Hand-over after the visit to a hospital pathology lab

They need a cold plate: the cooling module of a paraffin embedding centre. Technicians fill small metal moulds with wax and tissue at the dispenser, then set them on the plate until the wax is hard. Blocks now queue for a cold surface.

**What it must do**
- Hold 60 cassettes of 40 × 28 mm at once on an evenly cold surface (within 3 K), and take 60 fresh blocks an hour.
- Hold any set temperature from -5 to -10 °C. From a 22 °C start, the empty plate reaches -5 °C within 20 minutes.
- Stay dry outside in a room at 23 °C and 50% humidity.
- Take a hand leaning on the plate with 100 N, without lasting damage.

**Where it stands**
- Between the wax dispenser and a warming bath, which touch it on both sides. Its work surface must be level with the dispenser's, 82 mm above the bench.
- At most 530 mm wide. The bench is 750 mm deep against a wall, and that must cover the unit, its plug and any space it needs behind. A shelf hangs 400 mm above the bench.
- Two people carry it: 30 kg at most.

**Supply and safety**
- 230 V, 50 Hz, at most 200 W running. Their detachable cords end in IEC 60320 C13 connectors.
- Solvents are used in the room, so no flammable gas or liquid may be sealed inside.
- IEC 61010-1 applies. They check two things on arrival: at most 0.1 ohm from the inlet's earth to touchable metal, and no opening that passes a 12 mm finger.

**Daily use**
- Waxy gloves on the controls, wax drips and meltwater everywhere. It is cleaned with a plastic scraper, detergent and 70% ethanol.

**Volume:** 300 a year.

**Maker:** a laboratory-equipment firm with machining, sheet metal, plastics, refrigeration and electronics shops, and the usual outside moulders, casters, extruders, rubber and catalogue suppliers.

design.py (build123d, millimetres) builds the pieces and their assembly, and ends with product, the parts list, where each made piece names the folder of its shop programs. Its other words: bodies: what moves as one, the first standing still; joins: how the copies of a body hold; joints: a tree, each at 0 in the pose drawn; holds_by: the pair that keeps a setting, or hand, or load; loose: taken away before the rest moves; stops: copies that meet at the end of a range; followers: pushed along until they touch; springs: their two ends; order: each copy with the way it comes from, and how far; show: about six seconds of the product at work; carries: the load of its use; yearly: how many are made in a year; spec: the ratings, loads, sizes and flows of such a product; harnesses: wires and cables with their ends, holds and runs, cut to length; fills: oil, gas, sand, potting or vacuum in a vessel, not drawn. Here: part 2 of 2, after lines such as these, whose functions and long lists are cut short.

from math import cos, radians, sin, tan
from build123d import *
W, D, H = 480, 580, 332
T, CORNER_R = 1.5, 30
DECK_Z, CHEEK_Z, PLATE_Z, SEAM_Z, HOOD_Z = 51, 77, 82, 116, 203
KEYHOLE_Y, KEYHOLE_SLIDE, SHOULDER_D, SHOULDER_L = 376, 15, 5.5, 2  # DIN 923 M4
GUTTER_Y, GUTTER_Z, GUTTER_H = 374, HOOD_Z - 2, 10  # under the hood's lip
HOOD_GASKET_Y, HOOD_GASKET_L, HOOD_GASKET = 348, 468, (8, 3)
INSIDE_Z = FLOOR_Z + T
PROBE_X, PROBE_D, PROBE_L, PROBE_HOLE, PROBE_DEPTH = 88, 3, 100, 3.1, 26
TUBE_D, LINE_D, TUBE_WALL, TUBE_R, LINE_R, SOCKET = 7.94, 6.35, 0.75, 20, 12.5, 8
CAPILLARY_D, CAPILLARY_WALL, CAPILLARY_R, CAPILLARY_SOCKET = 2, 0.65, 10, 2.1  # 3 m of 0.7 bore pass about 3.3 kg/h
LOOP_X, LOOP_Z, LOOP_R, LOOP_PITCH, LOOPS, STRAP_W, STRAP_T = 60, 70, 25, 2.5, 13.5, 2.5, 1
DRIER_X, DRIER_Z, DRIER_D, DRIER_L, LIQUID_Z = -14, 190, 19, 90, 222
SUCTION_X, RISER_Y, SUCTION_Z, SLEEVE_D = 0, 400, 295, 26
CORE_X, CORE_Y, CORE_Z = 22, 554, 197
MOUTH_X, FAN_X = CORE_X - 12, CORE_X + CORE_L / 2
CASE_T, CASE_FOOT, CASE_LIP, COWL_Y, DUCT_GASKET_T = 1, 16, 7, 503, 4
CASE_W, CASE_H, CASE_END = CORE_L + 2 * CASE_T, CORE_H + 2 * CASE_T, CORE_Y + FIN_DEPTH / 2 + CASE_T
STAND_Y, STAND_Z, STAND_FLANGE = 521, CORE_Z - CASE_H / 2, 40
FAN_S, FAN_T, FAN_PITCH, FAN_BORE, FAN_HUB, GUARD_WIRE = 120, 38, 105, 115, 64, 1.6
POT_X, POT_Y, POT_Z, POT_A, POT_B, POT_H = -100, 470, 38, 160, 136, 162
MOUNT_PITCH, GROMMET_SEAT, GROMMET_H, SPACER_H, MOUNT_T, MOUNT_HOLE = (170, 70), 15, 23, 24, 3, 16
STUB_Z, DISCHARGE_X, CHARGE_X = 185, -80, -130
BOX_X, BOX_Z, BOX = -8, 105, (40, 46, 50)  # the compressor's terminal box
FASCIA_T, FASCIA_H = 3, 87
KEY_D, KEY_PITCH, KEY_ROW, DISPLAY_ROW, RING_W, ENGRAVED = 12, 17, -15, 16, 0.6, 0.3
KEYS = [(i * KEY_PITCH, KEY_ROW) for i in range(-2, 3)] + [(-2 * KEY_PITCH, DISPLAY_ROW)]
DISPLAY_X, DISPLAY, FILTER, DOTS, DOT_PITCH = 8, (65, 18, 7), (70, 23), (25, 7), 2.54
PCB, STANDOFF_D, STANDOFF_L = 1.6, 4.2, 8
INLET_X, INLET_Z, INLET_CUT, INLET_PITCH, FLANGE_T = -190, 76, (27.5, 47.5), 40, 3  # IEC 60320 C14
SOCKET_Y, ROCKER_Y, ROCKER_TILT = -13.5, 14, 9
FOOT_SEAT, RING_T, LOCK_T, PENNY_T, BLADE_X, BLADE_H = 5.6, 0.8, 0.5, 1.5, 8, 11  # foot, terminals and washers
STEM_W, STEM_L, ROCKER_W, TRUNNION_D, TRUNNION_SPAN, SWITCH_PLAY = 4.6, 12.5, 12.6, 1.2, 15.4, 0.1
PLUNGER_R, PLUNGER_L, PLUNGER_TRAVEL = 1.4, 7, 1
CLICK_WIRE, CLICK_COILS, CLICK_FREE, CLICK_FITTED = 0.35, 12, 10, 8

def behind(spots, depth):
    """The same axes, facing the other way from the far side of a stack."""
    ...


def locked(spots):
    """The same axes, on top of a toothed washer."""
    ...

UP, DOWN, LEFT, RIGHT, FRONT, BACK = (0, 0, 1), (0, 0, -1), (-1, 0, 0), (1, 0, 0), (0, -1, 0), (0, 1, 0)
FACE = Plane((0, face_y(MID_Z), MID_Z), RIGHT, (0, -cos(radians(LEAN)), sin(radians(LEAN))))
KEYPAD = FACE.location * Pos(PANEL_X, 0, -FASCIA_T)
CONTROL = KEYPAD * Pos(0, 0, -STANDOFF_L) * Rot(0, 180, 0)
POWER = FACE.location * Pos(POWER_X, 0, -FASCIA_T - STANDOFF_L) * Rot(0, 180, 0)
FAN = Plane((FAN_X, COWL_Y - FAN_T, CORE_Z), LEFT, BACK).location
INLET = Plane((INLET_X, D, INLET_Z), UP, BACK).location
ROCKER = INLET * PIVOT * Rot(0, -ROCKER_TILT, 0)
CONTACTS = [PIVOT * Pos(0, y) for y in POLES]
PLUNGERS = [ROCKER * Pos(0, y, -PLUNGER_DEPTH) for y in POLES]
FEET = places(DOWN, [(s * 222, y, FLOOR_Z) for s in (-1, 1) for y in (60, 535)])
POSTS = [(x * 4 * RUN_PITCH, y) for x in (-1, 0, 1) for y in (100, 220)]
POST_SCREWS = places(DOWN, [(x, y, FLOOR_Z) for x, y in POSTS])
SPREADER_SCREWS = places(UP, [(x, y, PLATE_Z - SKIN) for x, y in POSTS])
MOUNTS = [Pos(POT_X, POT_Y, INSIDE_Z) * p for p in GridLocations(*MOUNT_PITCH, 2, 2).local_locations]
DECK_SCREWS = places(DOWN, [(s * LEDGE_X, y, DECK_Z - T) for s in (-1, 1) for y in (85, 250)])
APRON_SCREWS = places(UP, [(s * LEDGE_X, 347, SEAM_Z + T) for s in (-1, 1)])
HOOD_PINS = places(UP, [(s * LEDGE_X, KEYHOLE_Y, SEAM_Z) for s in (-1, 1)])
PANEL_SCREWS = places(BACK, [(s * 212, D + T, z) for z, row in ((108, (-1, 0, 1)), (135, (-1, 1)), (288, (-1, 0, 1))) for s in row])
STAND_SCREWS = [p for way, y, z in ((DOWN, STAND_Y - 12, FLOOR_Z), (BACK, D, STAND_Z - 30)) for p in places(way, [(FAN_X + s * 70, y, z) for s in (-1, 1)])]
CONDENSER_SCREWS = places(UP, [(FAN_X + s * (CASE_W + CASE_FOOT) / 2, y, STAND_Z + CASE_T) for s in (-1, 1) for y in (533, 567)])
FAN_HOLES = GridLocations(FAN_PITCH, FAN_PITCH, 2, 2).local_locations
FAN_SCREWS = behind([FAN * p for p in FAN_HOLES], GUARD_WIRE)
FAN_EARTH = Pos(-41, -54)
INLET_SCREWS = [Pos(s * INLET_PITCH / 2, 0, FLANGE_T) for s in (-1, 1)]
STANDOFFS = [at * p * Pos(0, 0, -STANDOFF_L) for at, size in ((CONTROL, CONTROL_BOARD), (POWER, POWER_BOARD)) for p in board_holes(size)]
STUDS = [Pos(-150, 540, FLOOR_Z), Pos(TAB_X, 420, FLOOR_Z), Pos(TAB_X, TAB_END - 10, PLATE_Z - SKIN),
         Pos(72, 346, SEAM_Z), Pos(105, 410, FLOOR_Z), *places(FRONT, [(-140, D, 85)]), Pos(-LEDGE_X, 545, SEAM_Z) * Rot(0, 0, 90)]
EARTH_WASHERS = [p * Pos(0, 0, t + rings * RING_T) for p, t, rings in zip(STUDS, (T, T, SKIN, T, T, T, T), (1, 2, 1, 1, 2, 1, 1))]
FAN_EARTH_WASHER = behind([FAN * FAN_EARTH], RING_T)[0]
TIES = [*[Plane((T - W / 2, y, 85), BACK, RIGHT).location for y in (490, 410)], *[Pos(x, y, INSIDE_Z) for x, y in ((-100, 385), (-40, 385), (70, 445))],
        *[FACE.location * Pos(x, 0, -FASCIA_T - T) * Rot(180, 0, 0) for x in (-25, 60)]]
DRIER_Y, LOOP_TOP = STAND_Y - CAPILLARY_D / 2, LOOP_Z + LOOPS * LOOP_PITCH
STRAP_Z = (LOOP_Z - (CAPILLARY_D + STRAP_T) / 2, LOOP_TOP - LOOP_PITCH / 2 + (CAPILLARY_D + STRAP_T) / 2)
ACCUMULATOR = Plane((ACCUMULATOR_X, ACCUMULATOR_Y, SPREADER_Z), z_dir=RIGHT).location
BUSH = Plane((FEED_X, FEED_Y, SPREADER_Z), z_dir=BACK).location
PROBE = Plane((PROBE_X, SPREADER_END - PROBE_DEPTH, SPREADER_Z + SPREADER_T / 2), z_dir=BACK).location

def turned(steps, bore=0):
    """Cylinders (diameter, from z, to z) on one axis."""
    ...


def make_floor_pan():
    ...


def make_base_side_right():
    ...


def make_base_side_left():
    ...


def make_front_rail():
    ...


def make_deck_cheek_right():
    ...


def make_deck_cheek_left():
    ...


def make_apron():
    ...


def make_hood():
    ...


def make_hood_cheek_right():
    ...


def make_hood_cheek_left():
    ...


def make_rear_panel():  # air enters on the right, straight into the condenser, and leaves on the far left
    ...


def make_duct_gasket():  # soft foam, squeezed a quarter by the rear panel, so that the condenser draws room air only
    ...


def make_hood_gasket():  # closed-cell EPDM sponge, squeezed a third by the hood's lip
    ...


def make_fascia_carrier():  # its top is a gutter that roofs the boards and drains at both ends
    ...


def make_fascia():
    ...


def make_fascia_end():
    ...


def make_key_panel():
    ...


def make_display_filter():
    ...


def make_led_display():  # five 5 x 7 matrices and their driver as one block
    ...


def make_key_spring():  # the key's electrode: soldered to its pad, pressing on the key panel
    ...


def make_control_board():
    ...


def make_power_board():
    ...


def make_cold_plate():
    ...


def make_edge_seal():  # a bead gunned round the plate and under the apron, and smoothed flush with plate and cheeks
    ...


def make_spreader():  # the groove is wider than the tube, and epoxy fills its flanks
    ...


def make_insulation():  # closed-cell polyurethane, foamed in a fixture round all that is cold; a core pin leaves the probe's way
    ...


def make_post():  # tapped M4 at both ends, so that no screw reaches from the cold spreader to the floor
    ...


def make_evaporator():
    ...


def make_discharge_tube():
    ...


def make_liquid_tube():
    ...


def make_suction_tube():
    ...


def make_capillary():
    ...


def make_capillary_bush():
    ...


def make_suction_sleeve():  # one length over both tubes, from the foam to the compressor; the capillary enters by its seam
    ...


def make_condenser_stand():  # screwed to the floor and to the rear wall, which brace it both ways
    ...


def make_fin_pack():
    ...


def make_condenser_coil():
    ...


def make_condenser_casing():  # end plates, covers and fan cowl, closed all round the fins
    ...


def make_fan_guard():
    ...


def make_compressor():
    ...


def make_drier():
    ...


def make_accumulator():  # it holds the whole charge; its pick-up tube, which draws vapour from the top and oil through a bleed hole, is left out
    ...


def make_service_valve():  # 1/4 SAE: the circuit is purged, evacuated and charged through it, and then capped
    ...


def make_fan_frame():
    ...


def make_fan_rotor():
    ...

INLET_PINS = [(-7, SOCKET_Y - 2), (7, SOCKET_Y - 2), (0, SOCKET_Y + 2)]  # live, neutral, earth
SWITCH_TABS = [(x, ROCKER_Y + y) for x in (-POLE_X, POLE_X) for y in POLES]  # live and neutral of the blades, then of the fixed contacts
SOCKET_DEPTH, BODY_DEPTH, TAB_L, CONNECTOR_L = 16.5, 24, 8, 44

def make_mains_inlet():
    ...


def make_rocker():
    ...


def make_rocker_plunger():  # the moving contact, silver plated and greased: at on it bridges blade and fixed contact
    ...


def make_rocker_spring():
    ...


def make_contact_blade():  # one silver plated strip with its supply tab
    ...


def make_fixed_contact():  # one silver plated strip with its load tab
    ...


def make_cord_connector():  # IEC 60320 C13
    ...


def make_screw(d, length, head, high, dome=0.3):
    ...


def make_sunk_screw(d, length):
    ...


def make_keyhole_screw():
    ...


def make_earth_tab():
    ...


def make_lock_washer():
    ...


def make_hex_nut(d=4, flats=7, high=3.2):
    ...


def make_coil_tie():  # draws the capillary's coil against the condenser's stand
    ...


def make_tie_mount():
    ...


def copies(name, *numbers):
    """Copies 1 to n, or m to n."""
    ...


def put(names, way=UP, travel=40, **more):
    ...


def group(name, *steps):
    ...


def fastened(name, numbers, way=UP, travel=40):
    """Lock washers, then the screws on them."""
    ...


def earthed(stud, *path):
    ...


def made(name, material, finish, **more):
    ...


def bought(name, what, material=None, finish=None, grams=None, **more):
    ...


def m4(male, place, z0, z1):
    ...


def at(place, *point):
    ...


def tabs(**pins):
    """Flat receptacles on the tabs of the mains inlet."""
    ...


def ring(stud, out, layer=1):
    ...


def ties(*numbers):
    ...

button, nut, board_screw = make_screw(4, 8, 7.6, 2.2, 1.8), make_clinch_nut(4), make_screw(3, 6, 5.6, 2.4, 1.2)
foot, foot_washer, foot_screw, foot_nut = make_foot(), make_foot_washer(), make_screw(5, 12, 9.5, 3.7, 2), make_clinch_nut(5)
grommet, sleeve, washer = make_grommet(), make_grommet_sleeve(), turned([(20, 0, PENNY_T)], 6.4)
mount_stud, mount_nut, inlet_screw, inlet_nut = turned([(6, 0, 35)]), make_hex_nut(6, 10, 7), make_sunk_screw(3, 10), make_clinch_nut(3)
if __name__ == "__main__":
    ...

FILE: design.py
    post, post_screw, spreader_screw, fan_screw = make_post(), make_screw(4, 12, 7.6, 2.2, 1.8), make_sunk_screw(4, 20), make_screw(4, 45, 7, 4)
    standoff, stud, lock_washer, hex_nut = turned([(STANDOFF_D, 0, STANDOFF_L)], 3), turned([(4, 0, 12)]), make_lock_washer(), make_hex_nut()
    spring, keyhole_screw, fascia_end, tie_mount = make_key_spring(), make_keyhole_screw(), make_fascia_end(), make_tie_mount()
    plunger, rocker_spring, contact_blade, fixed_contact = make_rocker_plunger(), make_rocker_spring(), make_contact_blade(), make_fixed_contact()
    assembly = Compound(children=[
        make_floor_pan(),  # Floor pan-1
        make_base_side_left(),  # Base side left-1
        make_base_side_right(),  # Base side right-1
        make_front_rail(),  # Front rail-1
        make_deck_cheek_left(),  # Deck cheek left-1
        make_deck_cheek_right(),  # Deck cheek right-1
        make_apron(),  # Apron-1
        make_hood(),  # Hood-1
        make_hood_cheek_left(),  # Hood cheek left-1
        make_hood_cheek_right(),  # Hood cheek right-1
        make_rear_panel(),  # Rear panel-1
        Plane((FAN_X, CASE_END, CORE_Z), LEFT, BACK).location * make_duct_gasket(),  # Duct gasket-1
        Pos(0, HOOD_GASKET_Y, GUTTER_Z) * make_hood_gasket(),  # Hood gasket-1
        make_fascia_carrier(),  # Fascia carrier-1
        FACE.location * Pos(0, 0, -FASCIA_T) * make_fascia(),  # Fascia-1
        *[Pos(x, 0, 0) * fascia_end for x in (-W / 2, W / 2 - FASCIA_T)],  # Fascia end
        KEYPAD * make_key_panel(),  # Key panel-1
        KEYPAD * Pos(DISPLAY_X, DISPLAY_ROW) * make_display_filter(),  # Display filter-1
        KEYPAD * Pos(DISPLAY_X, DISPLAY_ROW, DISPLAY[2] - STANDOFF_L) * make_led_display(),  # LED display-1
        *[KEYPAD * Pos(x, y, -STANDOFF_L) * spring for x, y in KEYS],  # Key spring
        CONTROL * make_control_board(),  # Control board-1
        POWER * make_power_board(),  # Power board-1
        *[p * standoff for p in STANDOFFS],  # Standoff
        *[p * Pos(0, 0, STANDOFF_L + PCB) * board_screw for p in STANDOFFS],  # Board screw
        make_cold_plate(),  # Cold plate-1
        make_edge_seal(),  # Edge seal-1
        make_spreader(),  # Spreader-1
        make_evaporator(),  # Evaporator-1
        make_insulation(),  # Insulation-1
        PROBE * turned([(PROBE_D, 0, PROBE_L)]),  # Probe-1
        *[p * spreader_screw for p in SPREADER_SCREWS],  # Spreader screw
        *[Pos(x, y, INSIDE_Z) * post for x, y in POSTS],  # Post
        *[p * lock_washer for p in POST_SCREWS],  # Post washer
        *[p * post_screw for p in locked(POST_SCREWS)],  # Post screw
        make_compressor(),  # Compressor-1
        *[p * grommet for p in MOUNTS],  # Grommet
        *[p * sleeve for p in MOUNTS],  # Grommet sleeve
        *[p * Pos(0, 0, SPACER_H) * washer for p in MOUNTS],  # Grommet washer
        *[p * Pos(0, 0, -T) * mount_stud for p in MOUNTS],  # Mount stud
        *[p * Pos(0, 0, SPACER_H + PENNY_T) * mount_nut for p in MOUNTS],  # Mount nut
        make_condenser_stand(),  # Condenser stand-1
        make_condenser_casing(),  # Condenser casing-1
        Plane.YZ.offset(CORE_X).location * Pos(CORE_Y, CORE_Z) * make_fin_pack(),  # Fin pack-1
        make_condenser_coil(),  # Condenser coil-1
        make_discharge_tube(),  # Discharge tube-1
        make_liquid_tube(),  # Liquid tube-1
        Pos(DRIER_X, DRIER_Y, DRIER_Z) * Rot(180, 0, 0) * make_drier(),  # Drier-1
        make_capillary(),  # Capillary-1
        Pos(LOOP_X, STAND_Y + (T - CAPILLARY_D) / 2, sum(STRAP_Z) / 2) * Rot(0, 0, 90) * make_coil_tie(),  # Coil tie-1
        BUSH * make_capillary_bush(),  # Capillary bush-1
        ACCUMULATOR * make_accumulator(),  # Accumulator-1
        make_suction_tube(),  # Suction tube-1
        make_suction_sleeve(),  # Suction sleeve-1
        Pos(CHARGE_X, CORE_Y, STUB_Z - SOCKET) * make_service_valve(),  # Service valve-1
        FAN * make_fan_frame(),  # Fan frame-1
        FAN * make_fan_rotor(),  # Fan rotor-1
        FAN * make_fan_guard(),  # Fan guard-1
        *[p * lock_washer for p in FAN_SCREWS],  # Fan washer
        *[p * fan_screw for p in locked(FAN_SCREWS)],  # Fan screw
        FAN_EARTH_WASHER * lock_washer,  # Fan earth washer-1
        FAN_EARTH_WASHER * Pos(0, 0, LOCK_T) * make_screw(4, 6, 7.6, 2.2, 1.8),  # Fan earth screw-1
        *[p * lock_washer for p in CONDENSER_SCREWS],  # Condenser washer
        *[p * button for p in locked(CONDENSER_SCREWS)],  # Condenser screw
        *[p * nut for p in behind(CONDENSER_SCREWS, CASE_T + T)],  # Condenser nut
        *[p * lock_washer for p in STAND_SCREWS],  # Stand washer
        *[p * button for p in locked(STAND_SCREWS)],  # Stand screw
        *[p * nut for p in behind(STAND_SCREWS, 2 * T)],  # Stand nut
        *[p * lock_washer for p in DECK_SCREWS],  # Deck washer
        *[p * button for p in locked(DECK_SCREWS)],  # Deck screw
        *[p * nut for p in behind(DECK_SCREWS, 2 * T)],  # Deck nut
        *[p * lock_washer for p in APRON_SCREWS],  # Apron washer
        *[p * button for p in locked(APRON_SCREWS)],  # Apron screw
        *[p * nut for p in behind(APRON_SCREWS, 3 * T)],  # Apron nut
        *[p * keyhole_screw for p in HOOD_PINS],  # Keyhole screw
        *[p * lock_washer for p in behind(HOOD_PINS, T)],  # Keyhole washer
        *[p * hex_nut for p in locked(behind(HOOD_PINS, T))],  # Keyhole nut
        *[p * lock_washer for p in PANEL_SCREWS],  # Panel washer
        *[p * button for p in locked(PANEL_SCREWS)],  # Panel screw
        *[p * nut for p in behind(PANEL_SCREWS, 2 * T)],  # Panel nut
        *[p * foot for p in behind(FEET, 0)],  # Foot
        *[p * foot_washer for p in behind(FEET, 0)],  # Foot washer
        *[p * Pos(0, 0, FOOT_SEAT) * foot_screw for p in FEET],  # Foot screw
        *[p * foot_nut for p in behind(FEET, T)],  # Foot nut
        *[p * stud for p in STUDS],  # Earth stud
        *[p * lock_washer for p in EARTH_WASHERS],  # Earth washer
        *[p * hex_nut for p in locked(EARTH_WASHERS)],  # Earth nut
        STUDS[6] * Pos(0, 0, T) * make_earth_tab(),  # Earth tab-1
        *[p * tie_mount for p in TIES],  # Tie mount
        INLET * make_mains_inlet(),  # Mains inlet-1
        *[INLET * p * inlet_screw for p in INLET_SCREWS],  # Inlet screw
        *[INLET * p * inlet_nut for p in behind(INLET_SCREWS, FLANGE_T + T)],  # Inlet nut
        ROCKER * make_rocker(),  # Rocker-1
        *[p * plunger for p in PLUNGERS],  # Rocker plunger
        *[p * rocker_spring for p in PLUNGERS],  # Rocker spring
        *[INLET * p * contact_blade for p in CONTACTS],  # Contact blade
        *[INLET * p * fixed_contact for p in CONTACTS],  # Fixed contact
        INLET * make_cord_connector(),  # Cord connector-1
    ])

WHITE, GREY, STEEL, GALVANISED = "#e9e9e2 paint", "#a3a5a2 paint", "steel DC01", "galvanised steel DX51D"
FAN_UNIT, FOOT_UNIT = "mains axial fan 120 x 120 x 38, 230 V, 160 m3/h, 20 W", "rubber foot 25 x 20, screw hole M5, 14 kg"
INLET_UNIT = ("IEC C14 appliance inlet with fuse and two-pole rocker switch, 10 A, screwed; "
              f"rocker springs: wire {CLICK_WIRE}, outer {2 * PLUNGER_R}, {CLICK_COILS} active coils, free length {CLICK_FREE}, 0.74 N/mm")
MOUNT_UNIT = "compressor mounting grommet 26 x 23 with steel sleeve 9 x 24"
CONDENSER_UNIT = "finned air-cooled condenser 165 x 150 x 44, 250 W at 20 K, in a casing with a cowl for a 120 fan"
PIECES = [
    *[made(n, STEEL, GREY) for n in ("Floor pan", "Base side left", "Base side right")],
    *[made(n, STEEL, WHITE) for n in ("Front rail", "Deck cheek left", "Deck cheek right", "Apron", "Fascia carrier", "Hood", "Hood cheek left", "Hood cheek right", "Rear panel")],
    made("Condenser stand", GALVANISED, "zinc steel"),
    *[made(n, "PET", "#0a0a0a plastic") for n in ("Fascia", "Fascia end", "Key panel")],
    *[made(n, "copper", "copper") for n in ("Evaporator", "Discharge tube", "Liquid tube", "Suction tube", "Capillary", "Capillary bush")],
    *[made(n, "foam", "dark grey foam") for n in ("Duct gasket", "Hood gasket")],
    made("Insulation", "foam", "yellow foam"),
    made("Edge seal", "silicone", "grey rubber"),
    made("Display filter", "PET", "clear red"),
    made("Cold plate", "stainless steel 304", "stainless steel"),
    made("Spreader", "aluminium 6061-T6", "aluminium"),
    made("Post", "phenolic laminate", "brown plastic"),
    made("Key spring", "spring steel", "tin"),
    made("Control board", "FR4", "green"),
    made("Power board", "FR4", "green"),
    bought("Compressor", "hermetic compressor R134a 230 V 120 W with PTC starter and thermal overload protector", "steel", "black paint", 7000),
    bought("Grommet", MOUNT_UNIT, "rubber", "black rubber", 10),
    bought("Grommet sleeve", MOUNT_UNIT, "steel", "zinc steel", 5),
    bought("Drier", "filter-drier 19 x 90, 10 g molecular sieve", "copper", "copper", 38),
    bought("Accumulator", "horizontal suction accumulator 30 x 130, spun copper, 60 cm3", "copper", "copper", 95),
    bought("Service valve", "refrigerant access valve 1/4 SAE with core and cap, on a 6.35 copper stub", "copper", "copper", 25),
    bought("Suction sleeve", "closed-cell elastomer pipe insulation 8 x 9, slit, 0.42 m", "foam", "dark grey foam", 12),
    bought("Condenser casing", CONDENSER_UNIT, "galvanised steel", "zinc steel", 550, threads=[m4(False, FAN * p, FAN_T, FAN_T + 4) for p in FAN_HOLES]),
    bought("Condenser coil", CONDENSER_UNIT, "copper", "copper", 195),
    bought("Fin pack", CONDENSER_UNIT, "aluminium", "aluminium", 215),
    bought("Fan guard", "wire finger guard for a 120 fan", "steel", "zinc steel", 30),
    bought("Probe", "NTC thermistor probe 10 k, 3 x 100, with leads", "stainless steel", "stainless steel", 3),
    bought("LED display", "red LED dot-matrix display 25 x 7 with serial driver, 5 V 0.6 W", "epoxy", "#ff1a1a plastic", 12),
    bought("Fan frame", FAN_UNIT, "die-cast aluminium", "black paint", 341, threads=[m4(False, FAN_EARTH, 0, 5)]),
    bought("Fan rotor", FAN_UNIT, "pa6", "dark grey plastic", 209),
    bought("Mains inlet", INLET_UNIT, "pa6", "black plastic", 24),  # its drawer holds a 5 x 20 fuse, T4A, in the live pole
    bought("Rocker", INLET_UNIT, "pc", "red plastic", 1.9),
    bought("Rocker plunger", INLET_UNIT, "brass", "silver", 0.34), bought("Rocker spring", INLET_UNIT, "stainless spring steel 301", "stainless steel", 0.08),
    bought("Contact blade", INLET_UNIT, "brass", "silver", 0.66), bought("Fixed contact", INLET_UNIT, "brass", "silver", 0.69),
    bought("Cord connector", "moulded C13 connector of a mains cord, 10 A", "pvc", "grey plastic", 30),
    bought("Tie mount", "self-adhesive cable tie mount 19 x 19", "pa6", "white plastic", 1),
    bought("Coil tie", "nylon cable tie, 2.5 wide, closed round a flat bundle", "pa6", "white plastic", 0.3),
    bought("Foot", FOOT_UNIT, "rubber", "black rubber", 8.7),
    bought("Foot washer", FOOT_UNIT, "zinc steel", "zinc steel", 0.8),
    *[bought(f"{n} screw", "ISO7380 M4x8") for n in ("Condenser", "Stand", "Deck", "Apron", "Panel")],
    *[bought(f"{n} nut", "CLINCH M4") for n in ("Condenser", "Stand", "Deck", "Apron", "Panel")],
    *[bought(f"{n} washer", "toothed lock washer DIN 6798 A, M4", "spring steel", "zinc steel", 0.1)  # on masked lands they also earth deck and rear panel
      for n in ("Post", "Fan", "Fan earth", "Condenser", "Stand", "Deck", "Apron", "Keyhole", "Panel", "Earth")],
    bought("Keyhole screw", "slotted pan head screw with shoulder DIN 923 M4 x 2", "steel", "zinc steel", 1.9, threads=[m4(True, Pos(), 0, -6)]), bought("Keyhole nut", "ISO4032 M4"),
    bought("Spreader screw", "ISO10642 M4x20", "stainless steel 304", "stainless steel", 2.3), bought("Post screw", "ISO7380 M4x12"),
    bought("Fan screw", "ISO4762 M4x45"), bought("Fan earth screw", "ISO7380 M4x6"),
    bought("Mount stud", "STUD M6x35"), bought("Mount nut", "ISO7040 M6"),
    bought("Grommet washer", "large or penny washer M6, 20 x 1.5, zinc steel", "zinc steel", "zinc steel", 3.3),
    bought("Inlet screw", "ISO10642 M3x10"), bought("Inlet nut", "CLINCH M3"),
    bought("Earth tab", "angled flat tab 6.3 x 0.8 with an M4 hole, tinned brass", "brass", "tin", 0.9),
    bought("Foot screw", "ISO7045 M5x12"), bought("Foot nut", "CLINCH M5"),
    bought("Standoff", "STANDOFF M3x8"), bought("Board screw", "ISO7045 M3x6"),  # with a thread-locking patch
    bought("Earth stud", "STUD M4x12", "stainless steel 420", "stainless steel", 1.2), bought("Earth nut", "ISO4032 M4"),  # hardened, to clinch in the stainless plate too
]
JOINS = {
    "weld": {  # TIG corner seams, ground flush; the carrier is spot welded
        "Floor pan-1": ["Base side left-1", "Base side right-1"], "Front rail-1": ["Deck cheek left-1", "Deck cheek right-1"],
        "Hood-1": ["Hood cheek left-1", "Hood cheek right-1"], "Apron-1": ["Fascia carrier-1"]},
    "press": {  # clinch parts: the sheet flows into a groove under their knurl, drawn as plain shanks
        "Floor pan-1": copies("Foot nut", 4) + copies("Mount stud", 4) + copies("Panel nut", 3) + copies("Inlet nut", 2) + copies("Earth stud", 2) + copies("Earth stud", 5, 6),
        "Deck cheek left-1": copies("Deck nut", 2) + ["Apron nut-1"], "Deck cheek right-1": copies("Deck nut", 3, 4) + ["Apron nut-2"],
        "Hood-1": copies("Panel nut", 4, 8), "Hood cheek left-1": ["Earth stud-7"], "Fascia carrier-1": copies("Standoff", 8) + ["Earth stud-4"],
        "Cold plate-1": ["Earth stud-3"], "Condenser stand-1": copies("Stand nut", 4) + copies("Condenser nut", 4)},
    "solder": {  # springs and display are soft soldered; the tubes are brazed by torch under nitrogen, in ends sized with a drift
        "Discharge tube-1": ["Condenser coil-1", "Compressor-1"], "Liquid tube-1": ["Condenser coil-1", "Drier-1"],
        "Capillary-1": ["Drier-1", "Suction tube-1", "Capillary bush-1"], "Evaporator-1": ["Capillary bush-1", "Accumulator-1"],
        "Suction tube-1": ["Accumulator-1", "Compressor-1"], "Compressor-1": ["Service valve-1"], "Control board-1": copies("Key spring", 6) + ["LED display-1"]},
    "glue": {  # elastic conductive epoxy on the spreader, elastic adhesive under the PET and the gaskets; their thickness is left out
        "Spreader-1": ["Evaporator-1", "Cold plate-1"],
        "Insulation-1": ["Cold plate-1", "Suction sleeve-1", "Probe-1"],  # the probe slides in on thermal paste; a dab of silicone seals its way, and peels off
        "Edge seal-1": ["Cold plate-1", "Front rail-1", "Deck cheek left-1", "Deck cheek right-1", "Apron-1"],
        "Fascia carrier-1": ["Fascia-1", "Key panel-1", "Display filter-1", "Hood gasket-1"] + copies("Fascia end", 2) + copies("Tie mount", 6, 7),
        "Condenser casing-1": ["Duct gasket-1"], "Base side left-1": copies("Tie mount", 2), "Floor pan-1": copies("Tie mount", 3, 5)},
    "overmould": {"Insulation-1": ["Spreader-1", "Evaporator-1", "Accumulator-1", "Suction tube-1", "Capillary-1", "Capillary bush-1"] + copies("Post", 6)},
    "tie": {"Capillary-1": ["Coil tie-1"], "Condenser stand-1": ["Coil tie-1"]},
    "snap": {"Compressor-1": copies("Grommet", 4)},
}
OUT, IN = tuple(FACE.z_dir), tuple(-FACE.z_dir)
ORDER = [  # each weldment is powder coated before anything is screwed or stuck to it
    put("Floor pan-1"), put(copies("Foot nut", 4)), put(copies("Mount stud", 4) + copies("Earth stud", 2) + ["Earth stud-5"], DOWN),
    put(copies("Panel nut", 3) + copies("Inlet nut", 2), FRONT, 8), put("Earth stud-6", BACK), put("Base side left-1", LEFT), put("Base side right-1", RIGHT),
    put(copies("Foot", 4) + copies("Foot washer", 4), DOWN), put(copies("Foot screw", 4), DOWN), put(copies("Keyhole screw", 2)),
    *[{"put": [f"Keyhole {kind}-{i}"], "path": [[0, 0, -8], [x, 0, 0], [0, 0, 40]]} for kind in ("washer", "nut") for i, x in ((1, 30), (2, -30))],
    {"put": copies("Tie mount", 2), "path": [[30, 0, 0], [0, 0, 60]]}, put(copies("Tie mount", 3, 5), UP, 120), *earthed(6, [0, -12, 0]),
    group("stand", put("Condenser stand-1"), put(copies("Stand nut", 2), UP, 8), put(copies("Stand nut", 3, 4), FRONT, 8), put(copies("Condenser nut", 4), DOWN, 8)),
    put("@stand", UP, 120), *fastened("Stand", [2], DOWN), *fastened("Stand", [3, 4], BACK),
    group("compressor", put("Compressor-1"), put("Service valve-1"), put(copies("Grommet", 4) + copies("Grommet sleeve", 4), DOWN)),
    put("@compressor", UP, 120), put(copies("Grommet washer", 4)), put(copies("Mount nut", 4)),
    group("circuit", put("Evaporator-1"), put("Capillary bush-1", BACK), put("Accumulator-1", RIGHT), put("Suction tube-1", RIGHT), put("Capillary-1", BACK, 260)),  # leak tested before it is foamed in
    group("skin", put("Cold plate-1"), put("Earth stud-3", DOWN)),
    group("plate", put("Spreader-1"), put(copies("Post", 6), DOWN), put(copies("Spreader screw", 6)), put("@circuit", DOWN, 300),
          put("Insulation-1", DOWN), put("@skin"), put("Probe-1", BACK, 100)),
    put("@plate", UP, 270), *fastened("Post", [6], DOWN),
    group("liquid line", put("Liquid tube-1"), put("Drier-1", DOWN)),
    group("condenser", put("Condenser casing-1,Fin pack-1,Condenser coil-1"), put("Discharge tube-1", LEFT), put("@liquid line", LEFT)),
    put("@condenser", UP, 270), *fastened("Condenser", [4], UP, 160),  # after the last braze the circuit is tested at 25 bar, evacuated to 67 Pa and charged
    {"put": ["Coil tie-1"], "in_place": "tied"}, {"put": ["Suction sleeve-1"], "along": "Suction tube-1"},  # its seam is glued shut
    put("Duct gasket-1", BACK), put("Fan frame-1,Fan rotor-1", FRONT), put("Fan guard-1", FRONT), *fastened("Fan", [4], FRONT, 50), *fastened("Fan earth", [1], FRONT),
    *[group(f"{side} cheek", put(f"Deck cheek {side}-1"), put(copies("Deck nut", 2 * i - 1, 2 * i), UP, 8), put(f"Apron nut-{i}", DOWN, 8)) for i, side in ((1, "left"), (2, "right"))],
    group("deck", put("Front rail-1"), put("@left cheek", LEFT), put("@right cheek", RIGHT)),
    put("@deck", FRONT, 380), *fastened("Deck", [4], DOWN),  # the deck slides on and off with the circuit in place, and is screwed through the floor
    put(["Mains inlet-1", "Rocker-1", *[c for n in ("Rocker plunger", "Rocker spring", "Contact blade", "Fixed contact") for c in copies(n, 2)]], BACK),
    put(copies("Inlet screw", 2), BACK), *earthed(1, [0, 0, 12]), *earthed(2, [0, 0, 12]), *earthed(3, [0, 0, 12]),
    group("control", put("Control board-1"), put(copies("Key spring", 6) + ["LED display-1"], OUT)),
    group("carrier", put("Fascia carrier-1"), put(copies("Standoff", 8), OUT), put("Earth stud-4", DOWN)),
    group("console", put("Apron-1"), put("@carrier"), put("Fascia-1", OUT), put("Fascia end-1", LEFT), put("Fascia end-2", RIGHT), put("Key panel-1", OUT),
          put("Display filter-1", OUT), put("@control", IN), put("Power board-1", IN), put(copies("Board screw", 8), IN), put(copies("Tie mount", 6, 7), IN), put("Hood gasket-1")),
    put("@console", UP, 200), *fastened("Apron", [2], UP, 12), *earthed(4, [0, 0, 14], [0, 40, 0], [0, 0, 100]), *earthed(5, [0, 0, 12]),
    {"put": ["Edge seal-1"], "in_place": "poured"},  # gunned from a cartridge and smoothed
    group("hood cheek", put("Hood cheek left-1"), put("Earth stud-7", DOWN)),
    group("hood", put("Hood-1"), put(copies("Panel nut", 4, 8), FRONT, 8), put("@hood cheek", LEFT), put("Hood cheek right-1", RIGHT),
          put("Earth tab-1", UP, 15), *earthed(7, [0, 0, 15])),
    {"put": ["@hood"], "path": [[0, KEYHOLE_SLIDE, 0], [0, 0, 220]]},
    put("Rear panel-1", BACK), *fastened("Panel", [8], BACK), put("Cord connector-1", BACK),
]
BROWN, BLUE, EARTH = "0.75 mm2 brown", "0.75 mm2 blue", "0.75 mm2 green-yellow"
BOX_FRONT = POT_Y - BOX[1] / 2
HARNESSES = [
    {"name": "Switch links", "after": "Mains inlet-1",
     "ends": {"inlet": tabs(L=INLET_PINS[0], N=INLET_PINS[1]), "switch": tabs(L=SWITCH_TABS[0], N=SWITCH_TABS[1])},
     "runs": [["inlet", 45, "switch"]],
     "wires": [["L", "inlet.L", "switch.L", BROWN, 1.5], ["N", "inlet.N", "switch.N", BLUE, 1.5]]},
    {"name": "Supply earth", "after": "Mains inlet-1",
     "ends": {"inlet": tabs(PE=INLET_PINS[2]), "stud": ring(1, LEFT)},
     "runs": [["inlet", 120, [-215, 520, 68], [-205, 538, 35], "stud"]],
     "wires": [["PE", "inlet.PE", "stud.1", EARTH]]},
    {"name": "Plate earth", "after": "Mains inlet-1",
     "ends": {"plate": ring(3, BACK), "stud": ring(2, FRONT, 2)},
     "runs": [["plate", 110, "stud"]],
     "wires": [["PE", "plate.1", "stud.1", EARTH]]},
    {"name": "Compressor earth", "after": "Mains inlet-1",
     "ends": {"motor": {"on": "Compressor-1", "by": "screw", "at": [BOX_X + 10, BOX_FRONT, BOX_Z - 15], "out": FRONT}, "stud": ring(2, LEFT)},
     "runs": [["motor", 110, "stud"]],
     "wires": [["PE", "motor.1", "stud.1", EARTH]]},
    {"name": "Console earth", "after": "Apron screw-1",
     "ends": {"console": ring(4, BACK), "stud": ring(5, FRONT)},
     "runs": [["console", 135, "stud"]],
     "wires": [["PE", "console.1", "stud.1", EARTH]]},
    {"name": "Fan earth", "after": "Apron screw-1",
     "ends": {"fan": {"on": "Fan earth screw-1", "by": "ring M4", "at": at(FAN * FAN_EARTH, 0, 0, 0), "out": DOWN, "row": FRONT}, "stud": ring(5, RIGHT, 2)},
     "runs": [["fan", 150, "stud"]],
     "wires": [["PE", "fan.1", "stud.1", EARTH]]},
    {"name": "Hood earth", "after": "Tie mount-5",  # long enough to plug on and pull off with the hood lifted clear
     "ends": {"hood": {"on": "Earth tab-1", "by": "spade 6.3", "at": at(STUDS[6], BLADE_X, 0, T + BLADE_H), "out": UP, "row": RIGHT}, "stud": ring(6, UP)},
     "runs": [["hood", 400, [-222, 553, 250], [-195, 556, 285], [-168, 560, 250], [-160, 566, 140], "stud"]],
     "wires": [["PE", "hood.1", "stud.1", EARTH]]},
    {"name": "Signal", "after": "Tie mount-7",
     "ends": {"power": {"board": "Power board-1", "ref": "J4"}, "control": {"board": "Control board-1", "ref": "J1"}}, "holds": ties(6, 7),
     "runs": [["power", 65, "t6", 86, "t7", 65, "control"]],
     "wires": [[net, f"power.{i}", f"control.{i}", f"AWG24 {colour}", 0.3] for i, (net, colour) in enumerate((("+5V", "red"), ("GND", "black"), ("COOL", "yellow")), 1)]},
    {"name": "Mains", "after": "Apron screw-1",
     "ends": {"switch": tabs(L=SWITCH_TABS[2], N=SWITCH_TABS[3]), "power": {"board": "Power board-1", "ref": "J1"}}, "holds": ties(1, 2),
     "runs": [{"via": ["switch", 95, [-190, 512, 95], "t1", 81, "t2", 140, [-205, 385, 105], [-170, 390, 150], "power"], "cover": "sleeve"}],
     "wires": [["L", "switch.L", "power.1", BROWN, 1.5], ["N", "switch.N", "power.2", BLUE, 1.5]]},
    {"name": "Cooling", "after": "Apron screw-1",  # J2 and J3 have no key, as they lie in parallel; the mains plug fits neither
     "ends": {"j2": {"board": "Power board-1", "ref": "J2", "keyed": "may be swapped with J3"}, "j3": {"board": "Power board-1", "ref": "J3", "keyed": "may be swapped with J2"},
              "motor": {"on": "Compressor-1", "by": "screw", "at": [BOX_X - 5, BOX_FRONT, BOX_Z - 15], "out": FRONT, "row": RIGHT, "pitch": 6},
              "fan": {"on": "Fan frame-1", "by": "lead", "at": at(FAN, 0, -FAN_S / 2, 2.5), "out": DOWN, "row": RIGHT}},
     "holds": {"y": {"at": [-144, 385, 75], "along": DOWN}, **ties(3, 4, 5)},
     "runs": [["j2", 75, "y"], ["j3", 75, "y"], ["y", 75, "t3", 61, "t4", 115, [-15, 415, 50], "motor"], ["t4", 140, [5, 430, 32], "t5", 135, "fan"]],
     "wires": [["L_COOL", "j2.1", "motor.1", BROWN, 1.2], ["N", "j2.2", "motor.2", BLUE, 1.2], ["L_COOL", "j3.1", "fan.1", "AWG22 black 600 V", 0.1], ["N", "j3.2", "fan.2", "AWG22 black 600 V", 0.1]]},

    {"name": "Probe", "after": "Apron screw-1",
     "ends": {"probe": {"on": "Probe-1", "by": "lead", "at": at(PROBE, 0, 0, PROBE_L), "out": BACK, "row": RIGHT},
              "control": {"board": "Control board-1", "ref": "J2"}},
     "runs": [["probe", 130, [100, 378, 100], "control"]],
     "wires": [["NTC", "probe.1", "control.1", "AWG26 white"], ["GND", "probe.2", "control.2", "AWG26 white"]]},
    {"name": "Cord",
     "ends": {"plug": {"on": "Mains inlet-1", "drawn": "Cord connector-1", "by": "C13", "at": at(INLET, 0, SOCKET_Y, FLANGE_T + CONNECTOR_L), "out": BACK},
              "wall": {"by": "open", "at": [-575, 660, 3], "out": RIGHT}},
     "runs": [["plug", 425, [-235, 675, 65], [-365, 660, 38], "wall"]],
     "cables": [{"kind": "3x0.75 grey mains cable", "d": 6.2, "from": "plug", "to": "wall", "amps": 1.5}]},
]
product = {
    "name": "Cold plate of a paraffin embedding centre",
    "yearly": 300,
    "pieces": {name: entry for piece in PIECES for name, entry in piece.items()},
    "bodies": {"frame": ["Floor pan-1"], "rotor": ["Fan rotor-1"], "connector": ["Cord connector-1"],  # the compressor rocks a little on its grommets
               "rocker": ["Rocker-1", *copies("Rocker spring", 2)], **{f"plunger {i}": [f"Rocker plunger-{i}"] for i in (1, 2)}},
    "joins": [[other, one, kind] for kind, pairs in JOINS.items() for one, others in pairs.items() for other in others],
    "joints": [
        {"name": "fan", "type": "hinge", "on": "frame", "moves": "rotor", "at": at(FAN, 0, 0, 0), "axis": BACK},
        {"name": "rocker", "type": "hinge", "on": "frame", "moves": "rocker", "at": at(ROCKER, 0, 0, 0), "axis": RIGHT, "range": [0, 2 * ROCKER_TILT],
         "holds_by": ["Rocker plunger-1", "Contact blade-1"]},
        *[{"name": f"plunger {i}", "type": "slide", "on": "rocker", "moves": f"plunger {i}", "at": at(p, 0, 0, 0), "axis": tuple(Plane(p).z_dir), "range": [-SWITCH_PLAY, PLUNGER_TRAVEL]}
          for i, p in enumerate(PLUNGERS, 1)],
        {"name": "connector", "type": "slide", "on": "frame", "moves": "connector", "at": at(INLET, 0, SOCKET_Y, 0), "axis": BACK, "range": [0, 20], "loose": True},
    ],
    "stops": [{"joint": "rocker", "at": end, "between": ["Rocker plunger-1", stop]} for end, stop in ((0, "Fixed contact-1"), (2 * ROCKER_TILT, "Mains inlet-1"))],
    "followers": [{"joint": f"plunger {i}", "between": [f"Rocker plunger-{i}", f"Contact blade-{i}"], "toward": -1} for i in (1, 2)],
    "springs": [{"copy": f"Rocker spring-{i}", "from": ["rocker", at(p, 0, 0, CLICK_FITTED)], "to": [f"plunger {i}", at(p, 0, 0, 0)]} for i, p in enumerate(PLUNGERS, 1)],
    "order": ORDER,
    "harnesses": HARNESSES,
    "carries": [{"on": ["Cold plate-1"], "newtons": 100}],
    "fills": [{"in": "Evaporator-1", "of": "refrigerant R134a", "litres": 0.058}],  # 70 g
    "spec": {
        "size": [W, D + FLANGE_T + CONNECTOR_L, H], "grams": 25000, "volts": 230, "watts": 150, "range_c": [-15, 65], "mates": [["Mains inlet-1", "C14"]],
        "wetted": ["Cold plate-1", "Edge seal-1"], "meets": ["water", "paraffin wax", "ethanol"],
        "flows": [{"of": "refrigerant R134a", "bar": 16, "in": [DISCHARGE_X, CORE_Y, STUB_Z], "out": [SUCTION_X, POT_Y, STUB_Z], "bore": CAPILLARY_D - 2 * CAPILLARY_WALL}],
        "acts": [
            {"act": "plug in the mains cord", "joint": "connector", "from": 20, "to": 0, "grip": "Cord connector-1", "at": at(INLET, 0, SOCKET_Y, 20), "hold": "Hood-1",
             "by": ["contact springs of the bought connector"], "curve": [[20, 0], [15, 2], [12, 30], [8, 22], [1, 22], [0, 45]], "source": "worked"},
            {"act": "switch on", "joint": "rocker", "from": 2 * ROCKER_TILT, "to": 0, "grip": "Rocker-1", "at": at(INLET, -7, ROCKER_Y, FLANGE_T + 1), "hold": "Hood-1",
             "by": [*copies("Rocker spring", 2), *[[f"Rocker plunger-{i}", f"Contact blade-{i}"] for i in (1, 2)]],
             "curve": [[18, 0], [17.5, 4.5], [13.5, 4.7], [9, 1.3], [7.3, 0], [4.5, -1.9], [0.5, -2.1], [0, 4]], "source": "worked"},
            {"act": "touch a capacitive key", "grip": "Key panel-1", "at": at(KEYPAD, *KEYS[0], FASCIA_T), "by": ["the rigid panel"], "curve": [[0, 0], [0.05, 1]], "source": "worked"},
            {"act": "set a base mould on the plate", "mate": "base mould", "hold": "Cold plate-1", "at": [0, 160, PLATE_Z], "by": ["its weight"], "curve": [[0, 0.2], [20, 0.2]], "source": "worked"},
            {"act": "lift the chilled mould", "mate": "base mould", "hold": "Cold plate-1", "at": [0, 160, PLATE_Z], "by": ["ice"], "curve": [[0, 0], [0.2, 3], [1, 0.2], [20, 0.2]], "source": "worked"},
        ]},
    "show": [{"move": {"rocker": 2 * ROCKER_TILT}, "seconds": 0.7}, {"move": {"rocker": 0}, "seconds": 0.5}, {"light": True, "seconds": 1}, {"move": {"fan": 1440}, "seconds": 4, "steady": True}],
}
